I visited a firm that sells loader and light wrist axes for machine tools. It sells its motors under its own name and has them made under contract. It needs an AC servo motor with a holding brake and an absolute encoder, 10,000 a year.

**Output:** 0.2 kW at 3000 rpm, 0.65 Nm continuous and 3 Nm peak. Its 200 V amplifier gives 2.8 A continuously and 14 A for a second.

**Mounting:** the machines have the standard 60 mm servo pattern: 60 mm square flange, 50 h7 pilot 3 mm high, and four 5.5 mm holes on a 70 mm circle. M5 socket screws go in from behind. The shaft is 9 h6 and plain, ends 25 mm ahead of the flange face, and has an M3 thread in its end.

**Shaft load:** 200 N across, even at the tip, and 50 N along. Belts pull at the middle of the shaft end, and the bearings should last 15,000 h at full speed under 200 N there.

**Room:** at most 110 mm behind the flange face, and 55 mm from the shaft axis on the lead side, bent leads included. Mass up to 1.6 kg.

**Brake:** it holds at least 0.9 Nm with the power off and releases on 24 V. The held shaft may have 1.5 degrees of play. It only holds; the amplifier does the stopping.

**Encoder:** 32,768 counts a turn, sent over RS-422 on a 5 V supply. A 6 V battery in the cabinet keeps the turn count.

**Leads:** two short 6 mm leads, one to a six-way power plug and one to a twelve-way signal plug. The machine has no third socket.

**Surroundings:** oil mist and air up to 40 °C. IP65 for the motor body; the plugs lie in a closed box.

**Service and looks:** a worn brake must be replaceable without opening the winding. The rear end shows in the machine and should be the firm's red, without paint that chips.

**Cost:** 95 euros to make, tooling spread over three years.

# The design

**What the shaft and the mounting holes demand**

1. **Loads.** The front bearing's middle lies 6.8 mm behind the flange face and the rear one's 51 mm, a span of 44.2 mm. With 200 N at the tip, the front bearing carries 200 × 76/44.2 = 344 N and the rear one 144 N. The 9 mm shaft bends most at its shoulder, 21.5 mm from the tip: 4300 Nmm / 71.6 mm³ = 60 MPa nominal. The sharp corner's notch factor of about 2.7 makes that 162 MPa. C45 takes it, since turned it stands about 240 MPa in rotating bending.

2. **The stator is the outer wall.** M5 heads of 8.5 mm on the 70 mm circle reach to 20.5 mm from the centre lines. The body is therefore a cross, 60 mm over flats with arms 40 mm wide, which leaves each head 0.5 mm. The usual choice is a stack inside an aluminium tube. Here a 2 mm tube would cut the iron behind the diagonal slots from 3.7 mm to 1.7 mm. So the bare stack is painted and clamped between brackets, which also saves a housing.

3. **Ends and clamping.** Four M3 × 50 screws pull the front bracket, a steel end ring, the 30 mm stack and the rear bracket together. Their heads sink 0.5 mm below the flange face. At about 2 kN each, friction holds 8000 N × 0.15 × 0.03 m = 36 Nm against the 3 Nm peak. The brackets are aluminium, since iron would weigh 2.6 times as much.

**Getting 0.65 Nm from 2.8 A**

4. **Winding.** Eight poles face twelve teeth, with one coil on each tooth. A distributed winding would have longer, overlapping end turns, more copper and more handwork. Each coil has 37 turns of 0.53 mm wire, four in series a phase. An estimated peak field of 0.92 T in the gap gives a linkage of 148 × 0.866 × 0.966 × 0.92 T × 240 mm² = 27.3 mWb. Torque is then 3/√2 × 4 × 0.0273 × 2.8 = 0.65 Nm. At 14 A the same constant gives 3.25 Nm, and I expect saturation to leave about 3.0.

5. **Rotor.** Sixteen crowned magnets sit in two rows under an aramid wrap, 0.35 mm from the bore. Cogging repeats every 360/24 = 15 degrees, so the rows are offset by 7.5.

6. **Insulation.** Loose slot liners and wedges would mean dozens of pieces to insert. One PPS part moulded onto the stack lines all twelve slots and guides the end turns, which serves the cost aim.

**Bearings that assemble from the front**

7. The front bearing must pass over the 14 mm seal seat, so it is a 6902 with a 15 mm bore. Two snap rings and retaining compound locate it both ways. The rear 608 slides in its seat under a 60 N wave washer, which exceeds the 50 N thrust. The shaft's shoulder stands 0.5 mm ahead of the pilot, so a pulley clears it.

**A brake that adds no third lead**

8. **Place.** Ahead of the winding, the brake's wires would have to pass a stack that is itself the wall, or leave by a third exit. It goes behind, in a housing cast on the rear bracket and covered by the cap. Its wires share the power lead. The encoder's coupling turns inside the brake's 14 mm bore. Placed behind the brake it would start 13 mm further back, and the motor would be 113 mm long.

9. **Torque.** Six springs give 80 N. Two faces at 16.75 mm mean radius and a friction of 0.4 hold 80 × 0.4 × 2 × 0.01675 = 1.07 Nm. Play is 0.08 mm at the hub's teeth and 0.10 mm at the spacers, about 1 degree in all. That is why the disc's teeth are broached rather than left as pressed.

10. **Release.** A 24 V coil of 1000 turns draws 0.42 A. I estimate 175 N of pull across the new 0.2 mm gap when hot and 10% under voltage. Three brass spacers set that gap and make the brake one unit, tested on the bench.

**Keeping the encoder cool, dry and free of play**

11. A glass disc turns between an emitter and a detector chip: 256 lines × 128 steps = 32,768 counts. The encoder has its own two bearings and stands on a plastic base with three small feet, which slows the heat from the brake. A moulded cross drives it and grips both tangs by at least 0.02 mm, so there is no backlash when new. Whether creep in the heat loosens it is to be tested.

12. **Seals.** An O-ring, a cap gasket and a lead-cover gasket are each squeezed by 20%. Steel limiters set the two gaskets, so the screws can't crush them. A nitrile lip seal closes the shaft.

13. **Leads.** A 6 mm lead leaving square to the side and bent at four diameters would reach 57 mm from the axis. Both leave forward under low covers instead. The higher cover reaches 39.5 mm, and the signal lead, which has to bend past the power lead's cover, about 51 mm. Each passes a rubber grommet, with a crimped ferrule behind a rib to take the pull. Signal wires lie in a loop under the cap, so they can be plugged in with the cap off. A thermal switch on the winding reports through the encoder.

**Making it at 10,000 a year**

- Brackets: die-cast A380, machined at seats and faces. Cutting them from solid would take far more machine time, against the cost aim.
- Sheets: 600,000 a year from a progressive die, in M400-50A with bonding varnish.
- End ring, rotor cores, brake hub: pressed and sintered, so their outlines run straight through.
- Shaft: turned C45 with ground seats.
- Brake body: cold forged, annealed and milled; armature and plate stamped and ground. All three are zinc plated, and the pilot's play allows for it.
- Cap and covers: moulded PA6-GF30, with draft. The cap and signal cover are red right through.
- Gaskets cut from nitrile sheet; grommets compression moulded.
- Bought: bearings, seals, magnets, screws, pins, code disc, emitter, connectors.

**Assembly and service**

1. Bond the stack, mould on the insulator, drive in the earth pin, wind and varnish.
2. Fit the end ring. Draw the wires through the rear bracket and fit that.
3. Guide the rotor in from the front. Press on the front bracket with its bearing, then fit tie screws, shaft snap ring and seal.
4. Bond the brake hub to the shaft, slide in the tested brake, screw it down and plug it in.
5. Add the coupling and encoder, and set its zero.
6. Fit cap, lead cover and plugs, then test.

For a new brake, the cap, encoder and three screws come off. The winding stays closed.

**Check against the brief**

- 0.65 Nm continuous at 3000 rpm in 40 °C air: not shown. The sum above rests on an estimated field and leaves out the drag of seal, bearings and iron, which must be worked out; heat run to be done. I expect 80 to 90 °C at the encoder, whose sockets are rated for 105 °C.
- 3 Nm peak: to be tested; there is no margin. If either torque falls short, the stack needs more sheets.
- Flange, pilot, holes and shaft: met, 60 mm square, 49.99 mm by 3, 5.5 mm on 70, and 9 mm ending 25 mm ahead, with its M3 thread.
- Shaft load: met, 60 MPa at the shoulder, or 162 of about 240 with its notch, with 200 N at the tip; the 60 N preload exceeds the 50 N thrust.
- Bearing life: met for the belt's pull alone. The front bearing carries 295 N with the pull at mid-shaft, and (4320/295)³ million turns is about 17,000 h. At the tip it is about 11,000 h. A steady 50 N outward pull added to the mid-shaft load leaves about 10,000 h. The buyer must say whether the 15,000 h include one; if so, a 6002 must replace the 6902.
- Length: met, 100 mm of 110. Lead side: met, about 51 mm of 55 at the signal lead's bend.
- Mass: met, 1.4 kg allowed for. Stack and end ring 0.40, winding 0.10, brackets 0.13, rotor 0.23, brake 0.22 and the rest 0.15 make about 1.2 kg of 1.6.
- Brake: torque and play met by calculation, 1.07 Nm against 0.9 and 1 degree against 1.5; release on 24 V to be tested. Weak spot: hot and 10% under voltage it should lift from a worn gap of 0.35 mm, but a pull about a tenth lower would stop it at 0.32 mm, so the wear limit must be proved on the bench.
- Encoder counts, turn count, RS-422 and supply: to be tested, since the boards' chips aren't in this program. The detector's voltage on battery is to be tested.
- Two leads and their plugs: met, 6 mm each, with six and twelve ways.
- IP65: to be tested. The stack relies on varnish, paint and flange sealant.
- Brake replacement and red rear end: met.
- 95 euros: not costed; parts, labour and tooling must be priced before release. The bare stack, moulded-on insulator, castings and sintered parts serve it.

design.py (build123d, millimetres) builds the pieces and their assembly, and ends with product, the parts list, where each made piece names the folder of its shop programs. Its other words: bodies: what moves as one, the first standing still; joins: how the copies of a body hold; joints: a tree, each at 0 in the pose drawn; after: joints that move first; stops: copies that meet at the end of a range; springs: their two ends; cables: drawn only; order: each copy with the way it comes from, and how far; show: about six seconds of the product at work; stands: false if it is held, hung or bolted down; mounted: what a wall, door or bench holds; in_place: wound, tied or threaded where it sits; yearly: how many are made in a year; spec: the ratings, loads, sizes and flows of such a product; drives: what moves each axis; tools: tool points with their payload; tolerances: datums, sizes and fits that matter, by piece. Part 1 of 3:

FILE: design.py
"""AC servo motor, 0.2 kW at 3000 rpm, 60 mm flange, with holding brake and absolute encoder.

Pieces are built about their z axis, which points from the shaft's tip to the cap; +x is the
lead side and -y the label side. A name that ends in _AT is a distance behind the flange face.
"""

from math import cos, radians, sin, tan

from build123d import *


DRAFT = 1
CORE_DRAFT = 3
STOCK = 0.5  # on the machined faces of castings
LEAD_IN = 0.3

# Body: a cross with recessed corners
FRAME = 60
LOBE = 40
RECESS_R = 4
EDGE_R = 1.5
TIE_AT = (15.5, -26.5)  # the first of four tie screws, in a pinwheel
TIE_HOLE_D = 3.4
TIE_SEAT = 3.5
DOWEL_D = 3
DOWEL_L = 16
DOWEL_PROUD = 3.5
DOWEL_PLAY, DOWEL_PRESS = 0.03, 0.02
DOWEL_DEPTH = 4.5
DOWEL_SLOT = 0.3  # the stack's second dowel hole is this much longer, in line with the first
CLOCKING_PLAY = 0.1  # round the one dowel that enters the front bracket
PIN_D, PIN_L = 2.5, 6  # clocks the brake, and the encoder
EARTH_PIN = (1.85, 3.05, 40)  # bore, outside and length, as driven in
EARTH_PIN_HOLE_D, EARTH_PIN_IN = 3, 5
RING_BORE, CAVITY_D = 53.5, 54

# Front bracket: standard 60 mm servo flange, 50 h7 pilot, four 5.5 holes on a 70 circle
FLANGE_T = 6
CORNER_R = 5
FRONT_T = 9
PILOT_D = 49.99
PILOT_H = 3
MOUNT_PCD = 70
MOUNT_D = 5.5
NOTCH_W = 7.5
SPIGOT_D = 56
SPIGOT_H = 2
O_RING = (54, 1)
O_RING_GAP = 0.8
FRONT_BOSS_D, FRONT_BOSS_TAPER = 34, 13  # it keeps 2.8 mm from the end turns
FRONT_POCKET_D = 46
FRONT_POCKET_AT = 2.5
FRONT_RIBS, FRONT_RIB_T = 8, 3
LIP_D, LIP_T = 25, 1

# Seal and bearings: bore, outside, width
SEAL = (14, 28, 5)
FRONT_BEARING = (15, 28, 7)
REAR_BEARING = (8, 22, 7)
ENCODER_BEARING = (4, 9, 4)
JOURNAL_PRESS, SEAT_PLAY = 0.006, 0.01  # k5 journals, H6 seats
SEAL_PRESS, LIP_PRESS = 0.2, 0.4
BORE_GROOVE = (29.2, 1.3)  # diameter, width
SHAFT_GROOVE = (14.3, 1.1)
WAVE_WASHER = (16.5, 21.5, 0.3)  # bore, outside, strip: 60 N, over the rated thrust
WAVE_GAP = 1.1

# Stator: 12 teeth, 37 turns of 0.53 wire on each, four coils in series a phase, 0.99 ohm.
RING_T = 6
SHEET_T = 0.5
SHEETS = 60
TEETH = 12
STATOR_BORE = 32
TOOTH_W = 4.5
TOOTH_NECK = 17.4
TIP_ANGLE = 45
SLOT_BOTTOM = 26.2
SLOT_OPENING = 2.2
SLOT_R = 0.5
LINING_T, LINING_DRAFT, LINING_R = 0.85, 0.5, 0.2  # of the slots, at the stack's ends
FLOOR_T, SADDLE_T = 1, 1.6  # over the stack's faces, and under the end turns
INSULATOR_BORE, INSULATOR_D, INSULATOR_H = 51.2, 53.2, 5
TAB_T, TAB_H = 1.2, 3.6
COIL_FROM, COIL_TO = 18, 25
NEEDLE_LANE = 1.1  # between the two coils of a slot
THERMAL_SWITCH, THERMAL_COIL = (6, 4, 2), 10  # it lies on the rear end turn of that coil, counted from 0

# Rotor: 8 poles in two rows
POLES = 8
OVERHANG = 1  # of the magnets, past each end of the stack
SKEW = 7.5
CORE_D = 25
CORE_BORE = 12
CORE_PRESS = 0.03
RIB_W, RIB_H = 1, 0.5
MAGNET_T, MAGNET_EDGE = 3, 1.2
WRAP_T = 0.15

# Shaft: 9 h6 by 25 from the flange face
SHAFT_D = 9
SHAFT_OUT = 25
SHOULDER_OUT = 3.5  # a pulley drawn against it clears the pilot and the seal
TIP_THREAD, TIP_THREAD_L, TIP_DRILL_L = 3, 6, 8
COLLAR_D = 18
COLLAR_AT = 1
SHOULDER_D = 11
NECK_D = 7.8
HUB_BORE = 7
HUB_PLAY = 0.04
HUB_FLAT = 3
TANG_W, TANG_L = 2.5, 3.5
CENTRE_D = 1.6

# Rear bracket
REAR_T = 14
REAR_WALL = 4
REAR_BOSS_D, REAR_BOSS_FROM = 27, 2
REAR_HOLE_D = 15
HOUSING_D, HOUSING_BORE, HOUSING_H = 51, 47.6, 12  # the brake's housing
HOUSING_PLAY, HOUSING_GAP = 0.03, 10  # the brake's zinc takes 0.01 of the play
WIRE_SLOT_X, WIRE_SLOT_D = 24.7, 3.5
SLEEVE_WALL = 0.35
WINDOW_D, WINDOW_FROM = 6, 8
BUSH_BORE, BUSH_L = 4.8, 3
PAD_W = 26
EARTH_R, EARTH_ANGLE = 19.5, 320
EARTH_BOSS_D, EARTH_BOSS_H = 7, 0.5
LUG_T = 0.5
WASHER_T = 0.5

# Brake: 6 x 13.3 N on two faces at 16.8 mean radius, lining friction 0.4 or more: 1.07 Nm.
# At 115 C and 10% under voltage the coil pulls 175 N, and still lifts the armature from a gap of 0.35
BRAKE_D = 48
PLATE_D, PLATE_BORE = 47.2, 15  # also the armature's
PLATE_T = 2
DISC_D, DISC_T, LINING_D = 36.5, 2.5, 30.5
ARMATURE_T = 2.5
BRAKE_GAP = 0.2
BRAKE_L, BRAKE_PILOT_L = 13.5, 5.5
BRAKE_BORE = 14
POLE_D, GROOVE_D, GROOVE_L = 25, 35, 10.7
BRAKE_R = 21
BRAKE_SCREW_ANGLE, BRAKE_PIN_ANGLE = 60, 135
BRAKE_HOLE_D = 2.7
SPACER_D, SPACER_PLAY = 5, 0.05
SPACER_END_D, SPACER_END_L, SPACER_PRESS = 3.8, 1.9, 0.03  # pressed into body and plate
SPRINGS, SPRING_ANGLE = 6, 30
POCKET_D, POCKET_L = 4, 10
SPRING_D, SPRING_WIRE, SPRING_COILS, SPRING_FREE = 3.7, 0.55, 12, 15.6
LEAD_NOTCH = (3, 2.5)  # width, depth
SPLINES = 12
SPLINE_ROOT_D, SPLINE_TIP_D = 11.5, 14
SPLINE_ROOT_W, SPLINE_TIP_W = 2.1, 1.1
SPLINE_PLAY = 0.04  # with the spacers' play, 1 degree of backlash
SPLINE_LEAD_IN, SPLINE_LAND = 0.8, 0.2
HUB_L = 5
BRAKE_SOCKET, BRAKE_PLUG, BRAKE_SOCKET_ANGLE = (7, 4.6, 4), (5, 3.2, 2.6), 330  # length, width, height
BRAKE_PLUG_IN, BRAKE_PITCH = 3, 1.25

# Encoder: 256 lines x 128 steps = 32768 counts a turn
COUPLING_D, COUPLING_WEB = 10, 1.4
COUPLING_GRIP = 0.07  # on each tang, against backlash, also when the cross is hot or damp
SLOT_BAND, TANG_BAND = 0.04, 0.01  # plus or minus, on the widths of the coupling's slots and of the tangs
COUPLING_PLAY = 0.4  # at each end, for the scatter of the stack
COUPLING_FLOAT = 0.12  # each way along the motor's tang
COUPLING_LEAD_IN = 0.6
BOND_PLAY = 0.02  # round the encoder's bearings, which are bonded under preload
PRELOAD_GAP = 0.3
ENCODER_D = 36
BASE_FOOT, BASE_T, BASE_H = 1, 2, 4.5
BASE_BOSS_L = 3.7
BASE_HUB_D, BASE_LIP_D, BASE_LIP_T = 13, 7.6, 0.8
EAR_D, EAR_H = 6, 3
EAR_ANGLES = (12, 120, 240)  # uneven, so that the encoder fits one way only
EAR_THREAD_L, EAR_DRILL_L = 5.2, 6.4
PIN_EAR_D, ENCODER_PIN_ANGLE = 5, 196
POST_R, POST_D, POST_ANGLE, POST_FROM = 15.6, 4.2, 60, 0.5
POST_HOLE_D = 2.2
BOARD_T = 1
HOLDER_H, HOLDER_WALL = 8, 1.2
RETAINER_W, RETAINER_T = 7.6, 3.5
TRACK_R, TRACK_ANGLE = 11, 120
EMITTER_D, EMITTER_RIM_D, EMITTER_L = 4.7, 5.4, 4.9  # TO-46 can with a lens
EMITTER_PITCH, EMITTER_HOLE_D = 2.54, 0.9
ENCODER_TANG_W = 2
SEAT_D, SEAT_T = 10, 1
CODE_DISC = (5, 26, 1)  # bore, outside, thickness
CODE_DISC_AIR = 1.5  # over the board; 0.6 over the chip
LINK_PINS, LINK_PITCH, LINK_PIN, LINK_HOLE_D = 8, 1.27, 0.4, 0.65
LINK_R, LINK_ANGLES = 14.6, (218, 262)
LEAD_WAYS, LEAD_SOCKET_AT = 8, (11, 0)
SENSOR_SOCKET_AT = (10.2, -8.9)
SOCKET_DEPTH, SOCKET_H = 6, 3.1

# Cap
GASKET_T, GASKET_GAP = 1.5, 1.2  # as cut, and as the limiters leave it
GASKET_PROUD = 0.6
GASKET_BORE, LIMITER_PLAY, LIMITER_PRESS = 52, 0.2, 0.05
CAP_LIMITER = (3.4, 4.6, 4)  # bore, outside, length
LENGTH = 100
CAP_WALL = 2
CAP_BORE = 51.8  # clears the brake's housing
CHANNEL_X, CHANNEL_Y = 12.5, 23.5  # the wall and the floor of a screw channel
CAP_R, CAP_END_R = 2, 1
CAP_INSIDE_R = 1

# Both leads leave through a grommet between a lip and a rib; a ferrule behind the rib takes the pull
COVER_LIP, RIB_MOUTH_R = 1, 3.2
MOUTH_LEAN = 0.3  # at the foot of each side of a mouth: 4 degrees for the mould to shut on
GROMMET_SQUEEZE, LEAD_GRIP = 0.1, 0.2
FERRULE = (5.6, 6.4, 2.5)  # bore, outside and length, as crimped
FERRULE_RIM_D, FERRULE_RIM_T, FERRULE_PLAY = 7.4, 0.6, 0.1

# Signal lead cover
SIGNAL_D = 6
SIGNAL_COVER_L, SIGNAL_COVER_W, SIGNAL_COVER_T = 20, 19, 4.8
SIGNAL_WINDOW_FROM, SIGNAL_WINDOW = 32, 6  # from the cap's rim, and from the closed end
SIGNAL_H = 4
RIDGE_R, RIDGE_END_R = 5.5, 2.5
TUNNEL_R, MOUTH_R, SIGNAL_END_WALL = 4.3, 3.7, 2
TONGUE_T, TONGUE_H, TONGUE_FROM = 1.1, 1.5, -11  # it ends beside the grommet, so that weld and grommet seal in one ring
WING_WALL = 1.4
SIGNAL_GROMMET_L, SIGNAL_GROMMET_OUT = 3.5, 2.5

# Power lead cover
COVER_L, COVER_W, COVER_T = 15, 20, 4
COVER_WINDOW = 4.5  # from the closed end
COVER_RIDGE_R, COVER_TUNNEL_R = 4.9, 3.8
COVER_SCREW = (7.1, -3.5)
COVER_GASKET_T, COVER_GAP = 1, 0.8
COVER_LIMITER, COVER_LIMITER_PRESS = (2.2, 3.2, 3), 0.04
POWER_D = 6
POWER_GROMMET_L = 2.5

LABEL = (26, 50.5, 0.1)
LABEL_AT = 6.5

# Plugs: Dynamic tab housings, D-3100 for the signals and D-3200 for the power. Their keys are left off
SIGNAL_PLUG = ((26, 12.5), (32.5, 13), (37, 16))  # width and height of body, shroud and collar
POWER_PLUG = ((16, 15.5), (23, 16), (27, 19.5))
SIGNAL_STEPS, POWER_STEPS = (16, 24, 28, 34), (15.5, 24, 27.5, 32.5)  # from the wire end: shroud, both faces of the collar, mouth
SIGNAL_GRID, POWER_GRID = (6, 3.81, 5), (3, 5.08, 7.62)  # columns, their pitch, and the two rows' distance
CONTACT_D, CONTACT_FROM, MOUTH_FROM, SHROUD_WALL = 2, 7, 18, 1.5
LATCH_WINDOW, ROW_MARK, ROW_MARK_FROM = (1.2, 8), 1.4, 2.5
SIGNAL_GROOVES, POWER_GROOVES = (7, 0.6, 0.25), (3, 0.8, 0.4)  # count, width and depth, on each broad face of the shroud
POWER_RECESS, POWER_DIVIDER = (6, 1.4, 2), 1.2  # width, depth and length at the wire end; the wall between the rows

# Places along the axis
STACK = SHEETS * SHEET_T
STACK_AT = FRONT_T + RING_T
REAR_AT = STACK_AT + STACK
MIDDLE_AT = STACK_AT + STACK / 2
ROTOR_AT, ROTOR_END_AT = STACK_AT - OVERHANG, REAR_AT + OVERHANG
BACK_AT = REAR_AT + REAR_T
CAP_AT = BACK_AT + GASKET_GAP
CAP_L = LENGTH - CAP_AT
SEAL_BACK_AT = SEAL[2] - PILOT_H
FRONT_BEARING_AT = SEAL_BACK_AT + BORE_GROOVE[1]
COLLAR_FACE_AT = FRONT_BEARING_AT + FRONT_BEARING[2]
SPIGOT_FLOOR_AT = FRONT_T - SPIGOT_H - O_RING_GAP
REAR_BEARING_AT = REAR_AT + REAR_BOSS_FROM + STOCK
WAVE_AT = REAR_BEARING_AT + REAR_BEARING[2]
WINDOW_AT = REAR_AT + WINDOW_FROM
DISC_AT = BACK_AT + PLATE_T
ARMATURE_AT = DISC_AT + DISC_T
SPACER_L = DISC_T + ARMATURE_T + BRAKE_GAP
BRAKE_AT = DISC_AT + SPACER_L
HUB_AT = DISC_AT - 0.4
TANG_AT = HUB_AT + HUB_L + 0.4
COUPLING_AT = TANG_AT + COUPLING_PLAY
COUPLING_L = 2 * TANG_L + COUPLING_WEB
ENCODER_TANG_AT = COUPLING_AT + COUPLING_L + COUPLING_PLAY - TANG_L
BASE_AT = BRAKE_AT + BRAKE_L
ENCODER_BEARING_AT = BASE_AT - BASE_BOSS_L + STOCK
DETECTOR_AT = BASE_AT + BASE_H
HOLDER_AT = DETECTOR_AT + BOARD_T
CODE_DISC_AT = HOLDER_AT + CODE_DISC_AIR
MAIN_BOARD_AT = HOLDER_AT + HOLDER_H
PARTS_AT = MAIN_BOARD_AT + BOARD_T

HALF = FRAME / 2
TOOTH_ANGLE = 360 / TEETH
HALF_STACK = STACK / 2
ROW_L = HALF_STACK + OVERHANG
ROTOR_R = CORE_D / 2 + MAGNET_T
LINING_WAIST = LINING_T + HALF_STACK * tan(radians(LINING_DRAFT))  # in the middle of the stack
SADDLE_W = TOOTH_W + 2 * LINING_WAIST
CAP_FLANGE_T, COVER_SEAT = CAP_LIMITER[2] - GASKET_GAP, COVER_LIMITER[2] - COVER_GAP
COVER_MOUTH, SIGNAL_MOUTH = COVER_WINDOW - COVER_L, SIGNAL_WINDOW - SIGNAL_COVER_L
FRONT_SEAT_D, REAR_SEAT_D = FRONT_BEARING[1] + SEAT_PLAY, REAR_BEARING[1] + SEAT_PLAY


def polar(radius, angle):
    return radius * cos(radians(angle)), radius * sin(radians(angle))


def turned(point, angle):
    x, y = point
    c, s = polar(1, angle)
    return x * c - y * s, x * s + y * c


QUARTERS = range(0, 360, 90)
TIES = [turned(TIE_AT, angle) for angle in QUARTERS]
SPARE_HOLES = [(-x, y) for x, y in TIES]
DOWELS, EARTH_PIN_HOLE = SPARE_HOLES[::2], SPARE_HOLES[3]
ROUND_HOLES = [point for point in SPARE_HOLES if point != DOWELS[1]]
DOWEL_SLOT_ENDS = [tuple(Vector(DOWELS[1]) + Vector(DOWELS[1]).normalized() * side * DOWEL_SLOT / 2)[:2] for side in (-1, 1)]
MOUNTS = [polar(MOUNT_PCD / 2, 45 + angle) for angle in QUARTERS]
THIRDS = (0, 120, 240)
BRAKE_SCREWS = [polar(BRAKE_R, BRAKE_SCREW_ANGLE + angle) for angle in THIRDS]
EARS = [polar(BRAKE_R, angle) for angle in EAR_ANGLES]
BRAKE_PIN, ENCODER_PIN = polar(BRAKE_R, BRAKE_PIN_ANGLE), polar(BRAKE_R, ENCODER_PIN_ANGLE)
POSTS = [polar(POST_R, POST_ANGLE + angle) for angle in THIRDS]
POCKETS = [polar(BRAKE_R, SPRING_ANGLE + k * 360 / SPRINGS) for k in range(SPRINGS)]
EARTH = polar(EARTH_R, EARTH_ANGLE)
TRACK = polar(TRACK_R, TRACK_ANGLE)
EMITTER_LEGS = [turned((TRACK_R, side * EMITTER_PITCH / 2), TRACK_ANGLE) for side in (-1, 1)]
LINK_HOLES = [turned((LINK_R, (k - (LINK_PINS - 1) / 2) * LINK_PITCH), angle) for angle in LINK_ANGLES for k in range(LINK_PINS)]
COVER_SCREWS = [(side * COVER_SCREW[0], COVER_SCREW[1]) for side in (-1, 1)]
SIGNAL_SEAT = Plane((HALF - SIGNAL_WINDOW_FROM * tan(radians(DRAFT)), 0, SIGNAL_WINDOW_FROM), x_dir=(0, 1, 0), z_dir=(cos(radians(DRAFT)), 0, sin(radians(DRAFT))))
UP = (Align.CENTER, Align.CENTER, Align.MIN)


# Sketches that several pieces share


def rounded_outline(corners):
    """A face inside corners (x, y) or (x, y, radius)."""
    with BuildSketch() as outline:
        with BuildLine():
            FilletPolyline(*[corner[:2] for corner in corners], radius=[sum(corner[2:]) for corner in corners], close=True)
        make_face()
    return outline.sketch


def half_section(points):
    """The half section (radius, z) of a round piece."""
    return Plane.XZ * rounded_outline(points)


def body_corners(proud=0):
    flat, lobe = HALF + proud, LOBE / 2 + proud
    quarter = [(flat, lobe, EDGE_R + proud), (lobe, lobe, RECESS_R - proud), (lobe, flat, EDGE_R + proud)]
    return [(*turned((x, y), angle), radius) for angle in QUARTERS for x, y, radius in quarter]


def discs(places, diameter, z=0):
    with BuildSketch(Plane.XY.offset(z)) as sketch:
        with Locations(*places):
            Circle(diameter / 2)
    return sketch.sketch


def disc(diameter, z=0):
    return discs([(0, 0)], diameter, z)


def annulus(bore, outside, z=0):
    with BuildSketch(Plane.XY.offset(z)) as sketch:
        Circle(outside / 2)
        Circle(bore / 2, mode=Mode.SUBTRACT)
    return sketch.sketch


def drilled(diameter, depth):
    """The room that a 140 degree drill leaves, from z = 0 along +z."""
    point = diameter / 2 / tan(radians(70))
    with BuildPart() as hole:
        revolve(half_section([(0, 0), (diameter / 2, 0), (diameter / 2, depth), (0, depth + point)]))
    return hole.part


# Front bracket and end ring


def front_casting():
    boss_end = COLLAR_FACE_AT + LIP_T
    ledge, pocket_top = SPIGOT_FLOOR_AT + STOCK, SPIGOT_FLOOR_AT - LEAD_IN
    with BuildPart() as casting:
        with BuildSketch(Plane.XY.offset(FLANGE_T)):
            RectangleRounded(FRAME, FRAME, CORNER_R)
        extrude(amount=-(FLANGE_T + STOCK), taper=DRAFT)
        extrude(Pos(0, 0, FLANGE_T) * rounded_outline(body_corners()), FRONT_T - FLANGE_T + STOCK, taper=DRAFT)
        extrude(disc(PILOT_D + 2.4 * STOCK, -STOCK), -PILOT_H, taper=2 * DRAFT)
        extrude(disc(SPIGOT_D - 2 * STOCK, FRONT_T + STOCK), ledge - FRONT_T - STOCK, taper=CORE_DRAFT, mode=Mode.SUBTRACT)
        extrude(disc(FRONT_POCKET_D + 2, ledge), pocket_top - ledge, taper=10 * DRAFT, mode=Mode.SUBTRACT)
        extrude(disc(FRONT_BOSS_D - 0.6, pocket_top), boss_end - pocket_top, taper=FRONT_BOSS_TAPER)
        # pockets between the ribs of the bearing boss
        with BuildSketch(Plane.XY.offset(pocket_top)) as pockets:
            Circle(FRONT_POCKET_D / 2)
            Circle(FRONT_BOSS_D / 2, mode=Mode.SUBTRACT)
            with PolarLocations(FRONT_POCKET_D / 4, FRONT_RIBS):
                Rectangle(FRONT_POCKET_D / 2 + 1, FRONT_RIB_T, mode=Mode.SUBTRACT)
            fillet(pockets.vertices(), 1.5)
        extrude(amount=FRONT_POCKET_AT - pocket_top, taper=CORE_DRAFT, mode=Mode.SUBTRACT)
        fillet(casting.edges().filter_by_position(Axis.Z, FRONT_POCKET_AT - 0.01, FRONT_POCKET_AT + 0.01), 0.8)
        # notches for the tie screws' heads
        with BuildSketch(Plane.XY.offset(-STOCK)):
            with PolarLocations(0, len(TIES)):
                with Locations((TIE_AT[0], TIE_AT[1] - NOTCH_W / 2)):
                    SlotCenterToCenter(NOTCH_W, NOTCH_W, rotation=90)
        extrude(amount=TIE_SEAT + STOCK, taper=CORE_DRAFT, mode=Mode.SUBTRACT)
        # cored holes
        extrude(discs(MOUNTS, MOUNT_D - STOCK, -STOCK), FLANGE_T + STOCK, taper=CORE_DRAFT, mode=Mode.SUBTRACT)
        extrude(discs(TIES, TIE_HOLE_D - 0.2, FRONT_T + STOCK), TIE_SEAT - FRONT_T - STOCK, taper=CORE_DRAFT, mode=Mode.SUBTRACT)
        cored = SEAL[1] / 2 - 0.3
        revolve(half_section([(0, -PILOT_H - STOCK), (cored, -PILOT_H - STOCK), (cored - STOCK, COLLAR_FACE_AT - STOCK, 0.6), (LIP_D / 2 - 0.4, COLLAR_FACE_AT - STOCK), (LIP_D / 2 - 0.5, boss_end), (0, boss_end)]), mode=Mode.SUBTRACT)
    return casting.part


def make_front_bracket():
    reach = MOUNT_PCD
    pilot, bore, groove, spigot = PILOT_D / 2, FRONT_SEAT_D / 2, BORE_GROOVE[0] / 2, SPIGOT_D / 2
    with BuildPart() as bracket:
        add(front_casting())
        # face, pilot, and the bore for seal, snap ring and bearing
        revolve(half_section([
            (0, -FLANGE_T), (reach, -FLANGE_T), (reach, 0), (pilot, 0, 0.4), (pilot, LEAD_IN - PILOT_H), (pilot - LEAD_IN, -PILOT_H),
            (bore + LEAD_IN, -PILOT_H), (bore, LEAD_IN - PILOT_H), (bore, SEAL_BACK_AT), (groove, SEAL_BACK_AT), (groove, FRONT_BEARING_AT),
            (bore, FRONT_BEARING_AT), (bore, COLLAR_FACE_AT), (LIP_D / 2, COLLAR_FACE_AT), (LIP_D / 2, STACK_AT), (0, STACK_AT)]), mode=Mode.SUBTRACT)
        # back face, and the seat for the end ring's spigot and the O-ring
        inner = FRONT_POCKET_D / 2
        revolve(half_section([
            (inner, SPIGOT_FLOOR_AT), (spigot, SPIGOT_FLOOR_AT), (spigot, FRONT_T - LEAD_IN), (spigot + LEAD_IN, FRONT_T),
            (reach, FRONT_T), (reach, STACK_AT), (inner, STACK_AT)]), mode=Mode.SUBTRACT)
        extrude(discs(MOUNTS, MOUNT_D), FLANGE_T, mode=Mode.SUBTRACT)
        extrude(discs(TIES, TIE_HOLE_D, TIE_SEAT), FRONT_T, mode=Mode.SUBTRACT)
        with Locations(Pos(*DOWELS[0], FRONT_T) * Rot(180, 0, 0)):
            add(drilled(DOWEL_D + CLOCKING_PLAY, DOWEL_DEPTH), mode=Mode.SUBTRACT)
    return bracket.part


def make_end_ring():
    """The smooth band ahead of the stack. It houses the front end turns, presses the sheets evenly, and carries the register that centres the front bearing in the bore."""
    with BuildPart() as ring:
        extrude(rounded_outline(body_corners()), RING_T)
        extrude(disc(SPIGOT_D - DOWEL_PLAY), -SPIGOT_H)
        chamfer(ring.edges().group_by(Axis.Z)[0], LEAD_IN)
        extrude(disc(RING_BORE, -SPIGOT_H), RING_T + SPIGOT_H, mode=Mode.SUBTRACT)
        extrude(discs(TIES, TIE_HOLE_D), RING_T, mode=Mode.SUBTRACT)
        extrude(discs(DOWELS, DOWEL_D - DOWEL_PRESS), RING_T, mode=Mode.SUBTRACT)
        extrude(discs([EARTH_PIN_HOLE], EARTH_PIN_HOLE_D), RING_T, mode=Mode.SUBTRACT)
    return ring.part


# Stator


def slot_corners(inset=0):
    """A slot from one tooth's tip round to the next, with its middle along +x."""
    lean, radius = TOOTH_ANGLE / 2, LINING_R if inset else SLOT_R
    neck = turned((TOOTH_NECK + inset * tan(radians(TIP_ANGLE / 2)), TOOTH_W / 2 + inset), -lean)
    tip = neck[0] + (neck[1] + SLOT_OPENING / 2) / tan(radians(lean + TIP_ANGLE))
    bottom = SLOT_BOTTOM - inset
    half = [(tip, -SLOT_OPENING / 2), (*neck, radius), (bottom, neck[1] - (bottom - neck[0]) * tan(radians(lean)), radius)]
    return half + [(x, -y, *corner) for x, y, *corner in half[::-1]]


def slot_punch(inset=0):
    mouth, side = STATOR_BORE / 2 - 1, SLOT_OPENING / 2
    return [(mouth, -side), *slot_corners(inset), (mouth, side)]


def lamination_section():
    with BuildSketch() as section:
        add(rounded_outline(body_corners()))
        Circle(STATOR_BORE / 2, mode=Mode.SUBTRACT)
        with PolarLocations(0, TEETH, TOOTH_ANGLE / 2):
            add(rounded_outline(slot_punch()), mode=Mode.SUBTRACT)
        add(discs(TIES, TIE_HOLE_D), mode=Mode.SUBTRACT)
        add(discs(ROUND_HOLES, DOWEL_D + DOWEL_PLAY), mode=Mode.SUBTRACT)
        SlotCenterPoint(DOWELS[1], DOWEL_SLOT_ENDS[1], DOWEL_D + DOWEL_PLAY, mode=Mode.SUBTRACT)
    return section.sketch


def make_lamination():
    with BuildPart() as lamination:
        extrude(lamination_section(), SHEET_T)
    return lamination.part


def make_stator_insulator():
    """Moulded onto the bonded stack, whose middle is z = 0. It lines each slot, and holds the end turns between a tab and a rim."""
    lean, side = tan(radians(DRAFT)), TOOTH_W / 2 + LINING_T - 0.1
    floor, saddle, tab_top, rim_top = (HALF_STACK + height for height in (FLOOR_T, SADDLE_T, TAB_H, INSULATOR_H))
    tab, inner, outer = COIL_FROM - TAB_T, INSULATOR_BORE / 2, INSULATOR_D / 2
    with BuildPart() as insulator:
        revolve(half_section([
            (tab, 0), (outer, 0), (outer, HALF_STACK), (outer - INSULATOR_H * lean, rim_top), (inner + (rim_top - floor) * lean, rim_top), (inner, floor),
            (COIL_FROM, floor), (COIL_FROM - (tab_top - floor) * lean, tab_top), (tab + TAB_H * lean, tab_top), (tab, HALF_STACK)]))
        for k in range(TEETH):  # a saddle with round edges on each tooth
            section = rounded_outline([(-side, HALF_STACK), (side, HALF_STACK), (side, saddle, SLOT_R), (-side, saddle, SLOT_R)])
            extrude(Rot(0, 0, k * TOOTH_ANGLE) * (Plane.YZ.offset(COIL_FROM - TAB_T / 2) * section), inner + 0.2 - COIL_FROM + TAB_T / 2)
        with BuildSketch():  # room for the winding
            with PolarLocations(0, TEETH, TOOTH_ANGLE / 2):
                add(rounded_outline(slot_punch(LINING_WAIST)))
        extrude(amount=rim_top, taper=-LINING_DRAFT, mode=Mode.SUBTRACT)
        extrude(lamination_section(), HALF_STACK, mode=Mode.SUBTRACT)
        mirror(about=Plane.XY)
    return insulator.part


def coil_build(radius):
    """How thick the winding lies on its tooth at that radius."""
    return radius * tan(radians(TOOTH_ANGLE / 2)) - NEEDLE_LANE / 2 / cos(radians(TOOTH_ANGLE / 2)) - SADDLE_W / 2


def make_coil():
    length = STACK + 2 * SADDLE_T
    with BuildPart() as coil:
        for radius in (COIL_FROM, COIL_TO):
            build = coil_build(radius)
            with BuildSketch(Plane.YZ.offset(radius)):
                RectangleRounded(SADDLE_W + 2 * build, length + 2 * build, build + SLOT_R)
        loft()
        with BuildSketch(Plane.YZ):
            RectangleRounded(SADDLE_W, length, SLOT_R)
        extrude(amount=HALF, mode=Mode.SUBTRACT)
        for side in (-1, 1):  # the bottoms of its two slots
            outward = Vector(polar(1, side * TOOTH_ANGLE / 2))
            split(bisect_by=Plane(outward * (SLOT_BOTTOM - LINING_WAIST - 0.05), z_dir=-outward))
    return coil.part


def make_thermal_switch():
    with BuildPart() as switch:
        Box(*THERMAL_SWITCH, align=UP)
        fillet(switch.edges().filter_by(Axis.X), 0.5)
    return switch.part


# Rotor


def shaft_outline(stock=0):
    """Radius and z from the tip to the tang; stock lies on the ground seats."""
    c = LEAD_IN
    tip, seal, front = SHAFT_D / 2 + stock, SEAL[0] / 2 + stock, (FRONT_BEARING[0] + JOURNAL_PRESS) / 2 + stock
    core, rear = (CORE_BORE + CORE_PRESS) / 2 + stock, (REAR_BEARING[0] + JOURNAL_PRESS) / 2 + stock
    collar, shoulder, neck, hub = COLLAR_D / 2, SHOULDER_D / 2, NECK_D / 2, (HUB_BORE - HUB_PLAY) / 2
    end = TANG_AT + TANG_L
    output = [
        (tip - c, -SHAFT_OUT), (tip, c - SHAFT_OUT), (tip, -SHOULDER_OUT), (seal - 2 * c, -SHOULDER_OUT), (seal, 2 * c - SHOULDER_OUT),
        (seal, COLLAR_AT), (front - c, COLLAR_AT), (front, COLLAR_AT + c), (front, COLLAR_FACE_AT),
        (collar - c, COLLAR_FACE_AT), (collar, COLLAR_FACE_AT + c)]
    inside = [
        (collar, ROTOR_AT - c), (collar - c, ROTOR_AT), (core, ROTOR_AT), (core, ROTOR_END_AT), (shoulder, ROTOR_END_AT + 1),
        (shoulder, REAR_BEARING_AT), (rear, REAR_BEARING_AT), (rear, WAVE_AT), (neck, WAVE_AT + 1), (neck, HUB_AT),
        (hub, HUB_AT), (hub, end - c), (hub - c, end)]
    return output, inside


def make_shaft():
    output, inside = shaft_outline()
    end = TANG_AT + TANG_L
    with BuildPart() as shaft:
        revolve(half_section([(0, -SHAFT_OUT), *output, *inside, (CENTRE_D / 2, end), (0, end - CENTRE_D / 2 / tan(radians(30)))]))
        extrude(annulus(SHAFT_GROOVE[0], COLLAR_D, FRONT_BEARING_AT), -SHAFT_GROOVE[1], mode=Mode.SUBTRACT)
        with Locations((0, 0, -SHAFT_OUT)):
            add(drilled(TIP_THREAD - 0.5, TIP_DRILL_L), mode=Mode.SUBTRACT)
            Cylinder(TIP_THREAD / 2, TIP_THREAD_L, align=UP, mode=Mode.SUBTRACT)
            Cone(TIP_THREAD / 2 + LEAD_IN, 0, TIP_THREAD / 2 + LEAD_IN, align=UP, mode=Mode.SUBTRACT)
        # the flat that drives the brake hub, and the tang that drives the encoder
        with Locations((0, HUB_FLAT + HUB_BORE / 2 - HUB_PLAY / 2, HUB_AT)):
            Box(HUB_BORE, HUB_BORE, end - HUB_AT, align=UP, mode=Mode.SUBTRACT)
        extrude(Plane.YZ.shift_origin((0, 0, TANG_AT)) * beside_tang(TANG_W, LEAD_IN), HUB_BORE, both=True, mode=Mode.SUBTRACT)
    return shaft.part


def beside_tang(width, lead_in):
    """What is cut away on both sides of a tang that points along +y."""
    side = width / 2
    with BuildSketch() as section:
        add(rounded_outline([(side, 0), (HUB_BORE, 0), (HUB_BORE, TANG_L), (side - lead_in, TANG_L), (side, TANG_L - lead_in)]))
        mirror(about=Plane.YZ)
    return section.sketch


def core_section():
    with BuildSketch() as section:
        Circle(CORE_D / 2)
        with PolarLocations(CORE_D / 2, POLES, 180 / POLES):
            RectangleRounded(2 * RIB_H, RIB_W, 0.3)
    return section.sketch


def make_rotor_core():
    with BuildPart() as core:
        extrude(core_section(), ROW_L)
        Cylinder(CORE_BORE / 2, ROW_L, align=UP, mode=Mode.SUBTRACT)
        chamfer(core.edges().filter_by(GeomType.CIRCLE).filter_by(lambda edge: abs(edge.radius - CORE_BORE / 2) < 0.01), LEAD_IN)
    return core.part


def magnet_corners():
    """The foot and the top of the magnet's edge, beside a rib."""
    seat, beside_rib = CORE_D / 2, -(RIB_W / 2 + 0.05)
    return [turned((radius, beside_rib), 180 / POLES) for radius in ((seat**2 - beside_rib**2) ** 0.5, seat + MAGNET_EDGE)]


def make_magnet():
    foot, edge = magnet_corners()
    with BuildPart() as magnet:
        with BuildSketch():
            with BuildLine():
                ThreePointArc((foot[0], -foot[1]), (CORE_D / 2, 0), foot)
                Line(foot, edge)
                ThreePointArc(edge, (ROTOR_R, 0), (edge[0], -edge[1]))
                Line((edge[0], -edge[1]), (foot[0], -foot[1]))
            make_face()
        extrude(amount=ROW_L)
    return magnet.part


def make_magnet_wrap():
    """Drawn tight over the crowns of one row."""
    x, y = magnet_corners()[1]
    crown = (y**2 + (ROTOR_R - x) ** 2) / (2 * (ROTOR_R - x))
    flat = (ROTOR_R - crown) * cos(radians(180 / POLES)) + crown
    with BuildPart() as wrap:
        for over, mode in ((WRAP_T, Mode.ADD), (0, Mode.SUBTRACT)):
            with BuildSketch() as section:
                RegularPolygon(flat + over, POLES, major_radius=False)
                fillet(section.vertices(), crown + over)
            extrude(amount=ROW_L, mode=mode)
    return wrap.part


def tube(bore, outside, length):
    with BuildPart() as part:
        extrude(annulus(bore, outside), length)
    return part.part


# Rear bracket


def rear_casting():
    floor = REAR_T - REAR_WALL
    seat_floor = WAVE_AT + WAVE_GAP - REAR_AT
    with BuildPart() as casting:
        extrude(Pos(0, 0, -STOCK) * rounded_outline(body_corners()), REAR_T + 2 * STOCK, taper=DRAFT)
        with BuildSketch(Plane.XY.offset(-STOCK)):  # pad for the lead cover
            with Locations((HALF - 1, 0)):
                Rectangle(2 + 2 * STOCK, PAD_W)
        extrude(amount=REAR_T + 2 * STOCK, taper=DRAFT)
        # the brake's housing
        extrude(disc(HOUSING_D, REAR_T + STOCK), HOUSING_H - STOCK, taper=1.5 * DRAFT)
        extrude(disc(HOUSING_BORE - 0.6, REAR_T + HOUSING_H), STOCK - HOUSING_H, taper=2.5 * DRAFT, mode=Mode.SUBTRACT)
        roots = casting.edges().filter_by(GeomType.CIRCLE).filter_by_position(Axis.Z, REAR_T, REAR_T + 1)
        fillet(roots.filter_by(lambda edge: edge.radius > BRAKE_R), 0.8)
        # room for the end turns, round the bearing boss
        boss, wall = REAR_BOSS_D / 2, CAVITY_D / 2
        revolve(half_section([
            (0, -STOCK), (wall + 0.3, -STOCK), (wall - 0.3, floor, 0.8), (boss + 0.4, floor, 0.8), (boss, REAR_BOSS_FROM - STOCK),
            (REAR_BEARING[1] / 2 - 0.3, REAR_BOSS_FROM - STOCK), (REAR_BEARING[1] / 2 - 0.8, seat_floor - STOCK, 0.8), (REAR_HOLE_D / 2 + 0.4, seat_floor - STOCK),
            (REAR_HOLE_D / 2, REAR_T + STOCK), (0, REAR_T + STOCK)]), mode=Mode.SUBTRACT)
        extrude(discs([EARTH], EARTH_BOSS_D, floor), -EARTH_BOSS_H - STOCK, taper=2 * CORE_DRAFT)
    return casting.part


def make_slot_sleeve():
    return tube(WIRE_SLOT_D - 2 * SLEEVE_WALL, WIRE_SLOT_D + GROMMET_SQUEEZE, REAR_WALL)


def make_rear_bracket():
    reach = MOUNT_PCD
    seat, bore = REAR_SEAT_D / 2, HOUSING_BORE / 2
    seat_floor, floor, top = WAVE_AT + WAVE_GAP - REAR_AT, REAR_T - REAR_WALL, REAR_T + HOUSING_H
    with BuildPart() as bracket:
        add(rear_casting())
        # front face and bearing seat; back face, and the bore that centres the brake and takes its heat
        revolve(half_section([
            (0, -1), (reach, -1), (reach, 0), (REAR_BOSS_D / 2 + 1, 0), (REAR_BOSS_D / 2 + 1, REAR_BOSS_FROM), (seat + LEAD_IN, REAR_BOSS_FROM),
            (seat, REAR_BOSS_FROM + LEAD_IN), (seat, seat_floor), (0, seat_floor)]), mode=Mode.SUBTRACT)
        extrude(annulus(HOUSING_D + 0.2, 2 * reach, REAR_T), HOUSING_H, mode=Mode.SUBTRACT)
        revolve(half_section([(0, REAR_T), (bore, REAR_T), (bore, top - LEAD_IN), (bore + LEAD_IN, top), (0, top)]), mode=Mode.SUBTRACT)
        with Locations((bore, 0, REAR_T)):  # way for the brake's wires
            Box(HOUSING_GAP, HOUSING_GAP, HOUSING_H, align=UP, mode=Mode.SUBTRACT)
        extrude(discs([(WIRE_SLOT_X, 0)], WIRE_SLOT_D, REAR_T), -REAR_WALL - 1, mode=Mode.SUBTRACT)
        extrude(discs(TIES, 3), REAR_T, mode=Mode.SUBTRACT)
        extrude(discs(BRAKE_SCREWS, 2.5, REAR_T), -REAR_WALL - 1, mode=Mode.SUBTRACT)
        extrude(discs([BRAKE_PIN], PIN_D - DOWEL_PRESS, REAR_T), -REAR_WALL - 1, mode=Mode.SUBTRACT)
        # bare seat and thread for the earth lug
        extrude(discs([EARTH], EARTH_BOSS_D, floor - EARTH_BOSS_H), -1, mode=Mode.SUBTRACT)
        extrude(discs([EARTH], 3, REAR_T), -REAR_WALL - 1, mode=Mode.SUBTRACT)
        with Locations(*DOWELS):
            add(drilled(DOWEL_D - DOWEL_PRESS, DOWEL_DEPTH + 1), mode=Mode.SUBTRACT)
        with Locations(EARTH_PIN_HOLE):
            add(drilled(EARTH_PIN_HOLE_D, EARTH_PIN_IN + 1), mode=Mode.SUBTRACT)
        # seat, window and threads for the lead cover
        side = Plane((HALF, 0, WINDOW_FROM), x_dir=(0, 1, 0), z_dir=(1, 0, 0))
        extrude(side * disc(reach), 1, mode=Mode.SUBTRACT)
        extrude(side * disc(WINDOW_D), -6, mode=Mode.SUBTRACT)
        extrude(side * discs(COVER_SCREWS, 2), -6, mode=Mode.SUBTRACT)
    return bracket.part


def make_earth_lug():
    with BuildPart() as lug:
        with BuildSketch():
            Circle(2.75)
            Rectangle(4, 2.4, align=(Align.MIN, Align.CENTER))
            Circle(1.6, mode=Mode.SUBTRACT)
        extrude(amount=LUG_T)
        with BuildSketch(Plane.YZ.offset(3.7)):
            with Locations((0, 1.2)):
                RectangleRounded(2.4, 2.4, 0.9)
                Circle(0.65, mode=Mode.SUBTRACT)
        extrude(amount=2.5)
    return lug.part


# Brake


def spline_section(play=0):
    root, tip = SPLINE_ROOT_D / 2 - 0.2, SPLINE_TIP_D / 2 + 4 * play
    root_w, tip_w = SPLINE_ROOT_W / 2 + play, SPLINE_TIP_W / 2 - play / 3
    with BuildSketch() as section:
        Circle(SPLINE_ROOT_D / 2 + 3 * play)
        with PolarLocations(0, SPLINES):
            add(rounded_outline([(root, -root_w), (tip, -tip_w, 0.3), (tip, tip_w, 0.3), (root, root_w)]))
    return section.sketch


def hub_bore_section():
    with BuildSketch() as section:
        Circle(HUB_BORE / 2)
        with Locations((0, HUB_FLAT + HUB_BORE / 2)):
            Rectangle(HUB_BORE, HUB_BORE, mode=Mode.SUBTRACT)
    return section.sketch


def make_brake_hub():
    with BuildPart() as hub:
        extrude(spline_section(), HUB_L)
        foot = SPLINE_TIP_D / 2 - SPLINE_LAND  # the teeth lead into the disc
        revolve(half_section([(foot, HUB_L - SPLINE_LEAD_IN), (foot + 1, HUB_L - SPLINE_LEAD_IN), (foot + 1, HUB_L), (foot - SPLINE_LEAD_IN, HUB_L)]), mode=Mode.SUBTRACT)
        extrude(hub_bore_section(), HUB_L, mode=Mode.SUBTRACT)
    return hub.part


def make_brake_disc(stock=0, play=SPLINE_PLAY):
    """stock lies on the two friction faces."""
    relief, rim, lining = 0.3, DISC_D / 2, LINING_D / 2
    with BuildPart() as friction:
        revolve(half_section([
            (0, relief), (lining - relief, relief), (lining + stock, -stock), (rim, -stock),
            (rim - 0.06, DISC_T + stock), (lining + stock, DISC_T + stock), (lining - relief, DISC_T - relief), (0, DISC_T - relief)]))
        extrude(spline_section(play), DISC_T, mode=Mode.SUBTRACT)
    return friction.part


def make_brake_plate():
    with BuildPart() as plate:
        extrude(annulus(PLATE_BORE, PLATE_D), PLATE_T)
        extrude(discs(BRAKE_SCREWS, SPACER_END_D), PLATE_T, mode=Mode.SUBTRACT)
        extrude(discs([BRAKE_PIN], PIN_D + CLOCKING_PLAY / 2), PLATE_T, mode=Mode.SUBTRACT)
    return plate.part


def make_armature():
    with BuildPart() as armature:
        with BuildSketch():
            add(annulus(PLATE_BORE, PLATE_D))
            with PolarLocations(BRAKE_R + SPACER_D / 2, len(BRAKE_SCREWS), BRAKE_SCREW_ANGLE):
                SlotCenterToCenter(SPACER_D, SPACER_D + 2 * SPACER_PLAY, mode=Mode.SUBTRACT)
        extrude(amount=ARMATURE_T)
    return armature.part


def spacer_end():
    """Radius and depth, from one end to its shoulder."""
    end, edge = (SPACER_END_D + SPACER_PRESS) / 2, 0.2
    return [(end - edge, 0), (end, edge), (end, SPACER_END_L), (SPACER_D / 2, SPACER_END_L)]


def make_brake_spacer():
    """Its shoulders set the gap; its ends hold body and plate together as one unit."""
    near = [(BRAKE_HOLE_D / 2, -SPACER_END_L), *[(radius, depth - SPACER_END_L) for radius, depth in spacer_end()]]
    with BuildPart() as spacer:
        revolve(half_section(near + [(radius, SPACER_L - z) for radius, z in near[::-1]]))
    return spacer.part


def make_brake_body():
    pilot, rim = (HOUSING_BORE - HOUSING_PLAY) / 2, BRAKE_D / 2
    with BuildPart() as body:
        revolve(half_section([
            (BRAKE_BORE / 2, 0), (pilot - LEAD_IN, 0), (pilot, LEAD_IN), (pilot, BRAKE_PILOT_L), (rim, BRAKE_PILOT_L), (rim, BRAKE_L),
            (BRAKE_BORE / 2 + LEAD_IN, BRAKE_L), (BRAKE_BORE / 2, BRAKE_L - LEAD_IN)]))
        extrude(annulus(POLE_D, GROOVE_D), GROOVE_L, mode=Mode.SUBTRACT)
        extrude(discs(POCKETS, POCKET_D), POCKET_L, mode=Mode.SUBTRACT)
        extrude(discs(BRAKE_SCREWS, BRAKE_HOLE_D), BRAKE_L, mode=Mode.SUBTRACT)
        with Locations(*BRAKE_SCREWS):
            add(drilled(SPACER_END_D, SPACER_END_L + 1), mode=Mode.SUBTRACT)
        with Locations((BRAKE_R, 0)):
            Box(BRAKE_D - GROOVE_D + 2, *LEAD_NOTCH, align=UP, mode=Mode.SUBTRACT)
        with Locations(*[Pos(x, y, BRAKE_L) * Rot(180, 0, 0) for x, y in EARS]):
            add(drilled(2.05, EAR_DRILL_L), mode=Mode.SUBTRACT)
            Cylinder(1.25, EAR_THREAD_L, align=UP, mode=Mode.SUBTRACT)
        with Locations(Pos(*ENCODER_PIN, BRAKE_L) * Rot(180, 0, 0)):
            add(drilled(PIN_D - DOWEL_PRESS, PIN_L - EAR_H + 1), mode=Mode.SUBTRACT)
    return body.part


def make_brake_coil():
    return tube(POLE_D + 0.3, GROOVE_D - 0.3, GROOVE_L - LEAD_IN)


def make_brake_spring():
    return tube(SPRING_D - 2 * SPRING_WIRE, SPRING_D, POCKET_L + BRAKE_GAP)


def wire_housing(length, width, height):
    """Half of a two-way connector, from x = 0; its wires leave toward +x."""
    with BuildPart() as housing:
        Box(length, width, height, align=(Align.MIN, Align.CENTER, Align.CENTER))
        with BuildSketch(Plane.YZ.offset(length)):
            with GridLocations(BRAKE_PITCH, 0, 2, 1):
                Rectangle(1, 1.4)
        extrude(amount=-1, mode=Mode.SUBTRACT)
    return housing.part


def make_brake_socket():
    with BuildPart() as socket:
        add(wire_housing(*BRAKE_SOCKET))
        Box(BRAKE_PLUG_IN, *BRAKE_PLUG[1:], align=(Align.MIN, Align.CENTER, Align.CENTER), mode=Mode.SUBTRACT)
    return socket.part


def make_brake_plug():
    return wire_housing(*BRAKE_PLUG)


# Encoder


def make_coupling():
    """The motor's slot is closed at its ends, which keeps the other slot in line for the encoder."""
    motor_slot = (HUB_BORE - HUB_PLAY + 2 * COUPLING_FLOAT, TANG_W - COUPLING_GRIP)
    encoder_slot = (ENCODER_TANG_W - COUPLING_GRIP, 2 * COUPLING_D)
    with BuildPart() as cross:
        with Locations((0, 0, COUPLING_L / 2)):
            Cone(COUPLING_D / 2, COUPLING_D / 2 - 0.06, COUPLING_L / 2, align=UP)
        mirror(about=Plane.XY.offset(COUPLING_L / 2))
        for slot, end, lead_in in ((motor_slot, Plane.XY, LEAD_IN + 0.2), (encoder_slot, -Plane.XY.offset(COUPLING_L), COUPLING_LEAD_IN)):
            with BuildSketch(end):
                Rectangle(*slot)
            extrude(amount=TANG_L, mode=Mode.SUBTRACT)
            with BuildSketch(end):
                Rectangle(*(size + 2 * lead_in for size in slot))
            extrude(amount=lead_in, taper=45, mode=Mode.SUBTRACT)
    return cross.part


def slot_flanks(side):
    """A point on one flank of the motor's slot, and on one of the encoder's."""
    return [[0, side * (TANG_W - COUPLING_GRIP) / 2, TANG_L / 2], [side * (ENCODER_TANG_W - COUPLING_GRIP) / 2, 0, COUPLING_L - TANG_L / 2]]

def base_moulding():
    plate_top, hub_top = BASE_FOOT + BASE_T, BASE_H + BOARD_T + 0.1
    lip = hub_top - BASE_LIP_T
    with BuildPart() as moulding:
        with BuildSketch(Plane.XY.offset(plate_top)) as plate:
            Circle(ENCODER_D / 2)
            for angle, width in (*((angle, EAR_D) for angle in EAR_ANGLES), (ENCODER_PIN_ANGLE, PIN_EAR_D)):
                with PolarLocations(BRAKE_R - width / 2, 1, angle):
                    SlotCenterToCenter(width, width)
            fillet(plate.vertices().filter_by(lambda corner: abs(Vector(corner.X, corner.Y).length - ENCODER_D / 2) < 0.01 and abs(corner.Y) > 0.01), 1)
        extrude(amount=-BASE_T, taper=2 * DRAFT)
        extrude(discs(EARS, EAR_D - 0.4, BASE_FOOT), -BASE_FOOT - STOCK, taper=2 * CORE_DRAFT)
        extrude(discs(POSTS, POST_D + 0.2, plate_top), BASE_H - plate_top, taper=2 * CORE_DRAFT)
        extrude(discs(POSTS, POST_D + 0.2, BASE_FOOT), POST_FROM - BASE_FOOT, taper=2 * CORE_DRAFT)
        boss, hub = BRAKE_BORE / 2 + 0.3, BASE_HUB_D / 2
        revolve(half_section([
            (0, -BASE_BOSS_L), (boss, -BASE_BOSS_L), (boss + 0.3, BASE_FOOT, 0.6), (boss + 2, BASE_FOOT), (boss + 2, plate_top), (hub, plate_top, 0.6), (hub - 0.1, hub_top), (0, hub_top)]))
        cored = ENCODER_BEARING[1] / 2 - 0.3
        revolve(half_section([(0, -BASE_BOSS_L), (cored, -BASE_BOSS_L), (cored - 0.45, lip - STOCK), (BASE_LIP_D / 2 - 0.4, lip - STOCK), (BASE_LIP_D / 2 - 0.5, hub_top), (0, hub_top)]), mode=Mode.SUBTRACT)
    return moulding.part


def make_encoder_base():
    """Of plastic, on three feet: it keeps the brake's heat from the boards."""
    pilot, seat, front = (BRAKE_BORE - HOUSING_PLAY) / 2, (ENCODER_BEARING[1] + BOND_PLAY) / 2, -BASE_BOSS_L
    lip = ENCODER_BEARING_AT + 2 * ENCODER_BEARING[2] - BASE_AT
    with BuildPart() as base:
        add(base_moulding())
        revolve(half_section([(pilot - LEAD_IN, front), (BRAKE_D, front), (BRAKE_D, 0), (pilot + 1, 0), (pilot + 1, 0.2), (pilot, 0.2), (pilot, front + LEAD_IN)]), mode=Mode.SUBTRACT)
        revolve(half_section([(0, front), (seat + LEAD_IN, front), (seat, front + LEAD_IN), (seat, lip), (BASE_LIP_D / 2, lip), (BASE_LIP_D / 2, lip + 1), (0, lip + 1)]), mode=Mode.SUBTRACT)
        extrude(discs(EARS, BRAKE_HOLE_D), EAR_H, mode=Mode.SUBTRACT)
        extrude(discs([ENCODER_PIN], PIN_D + DOWEL_PLAY), EAR_H, mode=Mode.SUBTRACT)
        extrude(discs(POSTS, 2), BASE_H, mode=Mode.SUBTRACT)
    return base.part


def encoder_shaft_outline():
    """Radius and z from the tang to the disc's spigot."""
    journal, shoulder, seat, spigot = (ENCODER_BEARING[0] - BOND_PLAY) / 2, 2.7, SEAT_D / 2, (CODE_DISC[0] - HUB_PLAY) / 2
    bearings_end = ENCODER_BEARING_AT + 2 * ENCODER_BEARING[2] - ENCODER_TANG_AT
    face = CODE_DISC_AT - ENCODER_TANG_AT
    end = face + CODE_DISC[2] + STOCK
    return [
        (journal - LEAD_IN, 0), (journal, LEAD_IN), (journal, bearings_end), (shoulder, bearings_end), (shoulder, face - SEAT_T), (seat, face - SEAT_T),
        (seat, face), (spigot, face), (spigot, end - LEAD_IN), (spigot - LEAD_IN, end)]


def make_encoder_shaft():
    outline = encoder_shaft_outline()
    with BuildPart() as shaft:
        revolve(half_section([(0, 0), *outline, (0, outline[-1][1])]))
        toward_tip = Plane((0, 0, TANG_L), x_dir=(1, 0, 0), z_dir=(0, 1, 0))
        extrude(toward_tip * beside_tang(ENCODER_TANG_W, COUPLING_LEAD_IN), SEAT_D, both=True, mode=Mode.SUBTRACT)
    return shaft.part


def make_code_disc():
    return tube(*CODE_DISC)


def make_emitter_holder():
    outside = ENCODER_D / 2
    top = Plane.XY.offset(HOLDER_H)
    with BuildPart() as holder:
        revolve(half_section([(outside - HOLDER_WALL + 0.1, 0), (outside - 0.1, 0), (outside, HOLDER_H), (outside - HOLDER_WALL, HOLDER_H)]))
        extrude(discs(POSTS, POST_D + 0.2, HOLDER_H), -HOLDER_H, taper=0.6 * DRAFT)
        reach = outside - HOLDER_WALL / 2 - TRACK_R
        with BuildSketch(top):
            with PolarLocations(TRACK_R + reach / 2, 1, TRACK_ANGLE):
                SlotCenterToCenter(reach, RETAINER_W)
            Circle(outside - HOLDER_WALL / 2, mode=Mode.INTERSECT)
        extrude(amount=-RETAINER_T, taper=DRAFT)
        with BuildSketch(top):  # cored out beside the emitter
            with PolarLocations(TRACK_R + 4.7, 1, TRACK_ANGLE):
                RectangleRounded(1.8, RETAINER_W - 2.6, 0.6)
        extrude(amount=-RETAINER_T, taper=DRAFT, mode=Mode.SUBTRACT)
        extrude(discs(POSTS, POST_HOLE_D + 0.2, HOLDER_H), -HOLDER_H, taper=0.6 * DRAFT, mode=Mode.SUBTRACT)
        extrude(discs([TRACK], EMITTER_D + 0.1, HOLDER_H), -RETAINER_T, taper=0.6 * DRAFT, mode=Mode.SUBTRACT)
        extrude(discs([TRACK], EMITTER_RIM_D + 0.2, HOLDER_H), -STOCK, mode=Mode.SUBTRACT)
    return holder.part


def make_detector_board():
    with BuildPart() as board:
        extrude(annulus(BASE_HUB_D + 0.1, ENCODER_D), BOARD_T)
        extrude(discs(POSTS, POST_HOLE_D), BOARD_T, mode=Mode.SUBTRACT)
        extrude(discs(LINK_HOLES, LINK_HOLE_D), BOARD_T, mode=Mode.SUBTRACT)
    return board.part


def make_main_board():
    with BuildPart() as board:
        extrude(disc(ENCODER_D), BOARD_T)
        extrude(discs(POSTS, POST_HOLE_D), BOARD_T, mode=Mode.SUBTRACT)
        extrude(discs(LINK_HOLES, LINK_HOLE_D), BOARD_T, mode=Mode.SUBTRACT)
        extrude(discs(EMITTER_LEGS, EMITTER_HOLE_D), BOARD_T, mode=Mode.SUBTRACT)
    return board.part


def make_emitter():
    with BuildPart() as led:
        can, rim = EMITTER_D / 2, EMITTER_RIM_D / 2
        revolve(half_section([(0, 0), (rim, 0), (rim, 0.3), (can, 0.3), (can, EMITTER_L - 1.1, 0.2), (can - 0.4, EMITTER_L - 1.1), (can - 1.2, EMITTER_L, 1.2), (0, EMITTER_L)]))
        with BuildSketch():
            with GridLocations(EMITTER_PITCH, 0, 2, 1):
                Rectangle(0.5, 0.5)
        extrude(amount=-2.5)
    return led.part


def make_board_link():
    with BuildPart() as link:
        Box(2.1, LINK_PINS * LINK_PITCH, HOLDER_H, align=UP)
        with GridLocations(0, LINK_PITCH, 1, LINK_PINS):
            Box(LINK_PIN, LINK_PIN, HOLDER_H, align=UP, mode=Mode.SUBTRACT)
    return link.part


def make_link_pin():
    with BuildPart() as pin:
        Box(LINK_PIN, LINK_PIN, HOLDER_H + 2 * BOARD_T + 1, align=UP)
    return pin.part


def socket(ways):
    """A Pico-Clasp side-entry socket with its plug latched in; the wires leave toward +x."""
    with BuildPart() as part:
        Box(SOCKET_DEPTH, ways + 2, SOCKET_H, align=UP)
        with BuildSketch(Plane.YZ.offset(SOCKET_DEPTH / 2)):
            with Locations((0, SOCKET_H / 2)):
                with GridLocations(1, 0, ways, 1):
                    Rectangle(0.8, 1.4)
        extrude(amount=-1, mode=Mode.SUBTRACT)
    return part.part


def make_lead_socket():
    return socket(LEAD_WAYS)


def make_sensor_socket():
    return socket(2)


# Cap, cover and seals


def cap_section(inset=0):
    """The cap's round, flattened up to each screw channel and on the lead side."""
    radius, wall, floor = HALF - inset, CHANNEL_X - inset, CHANNEL_Y - inset
    with BuildSketch() as section:
        Circle(radius)
        with PolarLocations(0, len(TIES)):
            Rectangle(wall, radius, align=(Align.MIN, Align.MAX))
            with Locations((wall, -floor)):
                Rectangle(HALF, HALF, align=(Align.MIN, Align.MAX), mode=Mode.SUBTRACT)
        Rectangle(radius, wall, align=(Align.MIN, Align.MAX))
        shelf = section.vertices().sort_by_distance(((radius**2 - wall**2) ** 0.5, -wall, 0))[0]
        corners = [corner for corner in section.vertices() if min(abs(corner.X), abs(corner.Y)) > 1 and corner != shelf]
        hollow = [corner for corner in corners if Vector(corner).length < radius - 1]
        fillet([corner for corner in corners if corner not in hollow], CAP_R - inset / 8)
        fillet([section.vertices().sort_by_distance(corner)[0] for corner in hollow], CAP_R + inset)
        if inset:
            fillet(section.vertices().sort_by_distance(shelf)[0], LEAD_IN)
    return section.sketch


def cap_form(inset=0, end_radius=CAP_END_R):
    with BuildPart() as form:
        extrude(cap_section(inset), CAP_L - inset)
        draft([face for face in form.faces() if abs(face.normal_at().Z) < 0.5], Plane.XY, DRAFT)
        fillet(form.edges().group_by(Axis.Z)[-1], end_radius)
    return form.part


def make_cap():
    with BuildPart() as cap:
        add(cap_form())
        extrude(rounded_outline(body_corners(GASKET_PROUD / 3)), CAP_FLANGE_T, taper=DRAFT)
        add(cap_form(CAP_WALL, CAP_INSIDE_R), mode=Mode.SUBTRACT)
        depth = CAP_L - CAP_WALL - 2 * CAP_INSIDE_R
        revolve(half_section([(0, 0), (CAP_BORE / 2, 0), (CAP_BORE / 2 - depth * tan(radians(DRAFT)), depth, 3 * CAP_INSIDE_R), (0, depth)]), mode=Mode.SUBTRACT)
        add(cap_window(), mode=Mode.SUBTRACT)
        extrude(discs(TIES, CAP_LIMITER[1] - LIMITER_PRESS), CAP_FLANGE_T, mode=Mode.SUBTRACT)
    return cap.part


def window_corners(inset=0):
    """The cap's window, which the signal cover's tongue fills on three sides."""
    side, end = TUNNEL_R + TONGUE_T + 0.06 - inset, SIGNAL_WINDOW - SIGNAL_END_WALL + TONGUE_T - inset
    return [(-side, TONGUE_FROM - inset), (side, TONGUE_FROM - inset), (side, end), (-side, end)]


def cap_window():
    with BuildPart() as window:
        extrude(SIGNAL_SEAT * rounded_outline(window_corners()), -CAP_WALL - LEAD_IN, taper=CORE_DRAFT)
    return window.part


def make_cap_gasket():
    with BuildPart() as gasket:
        extrude(rounded_outline(body_corners(GASKET_PROUD)), GASKET_T)
        extrude(disc(GASKET_BORE), GASKET_T, mode=Mode.SUBTRACT)
        extrude(discs(TIES, CAP_LIMITER[1] + LIMITER_PLAY), GASKET_T, mode=Mode.SUBTRACT)
    return gasket.part
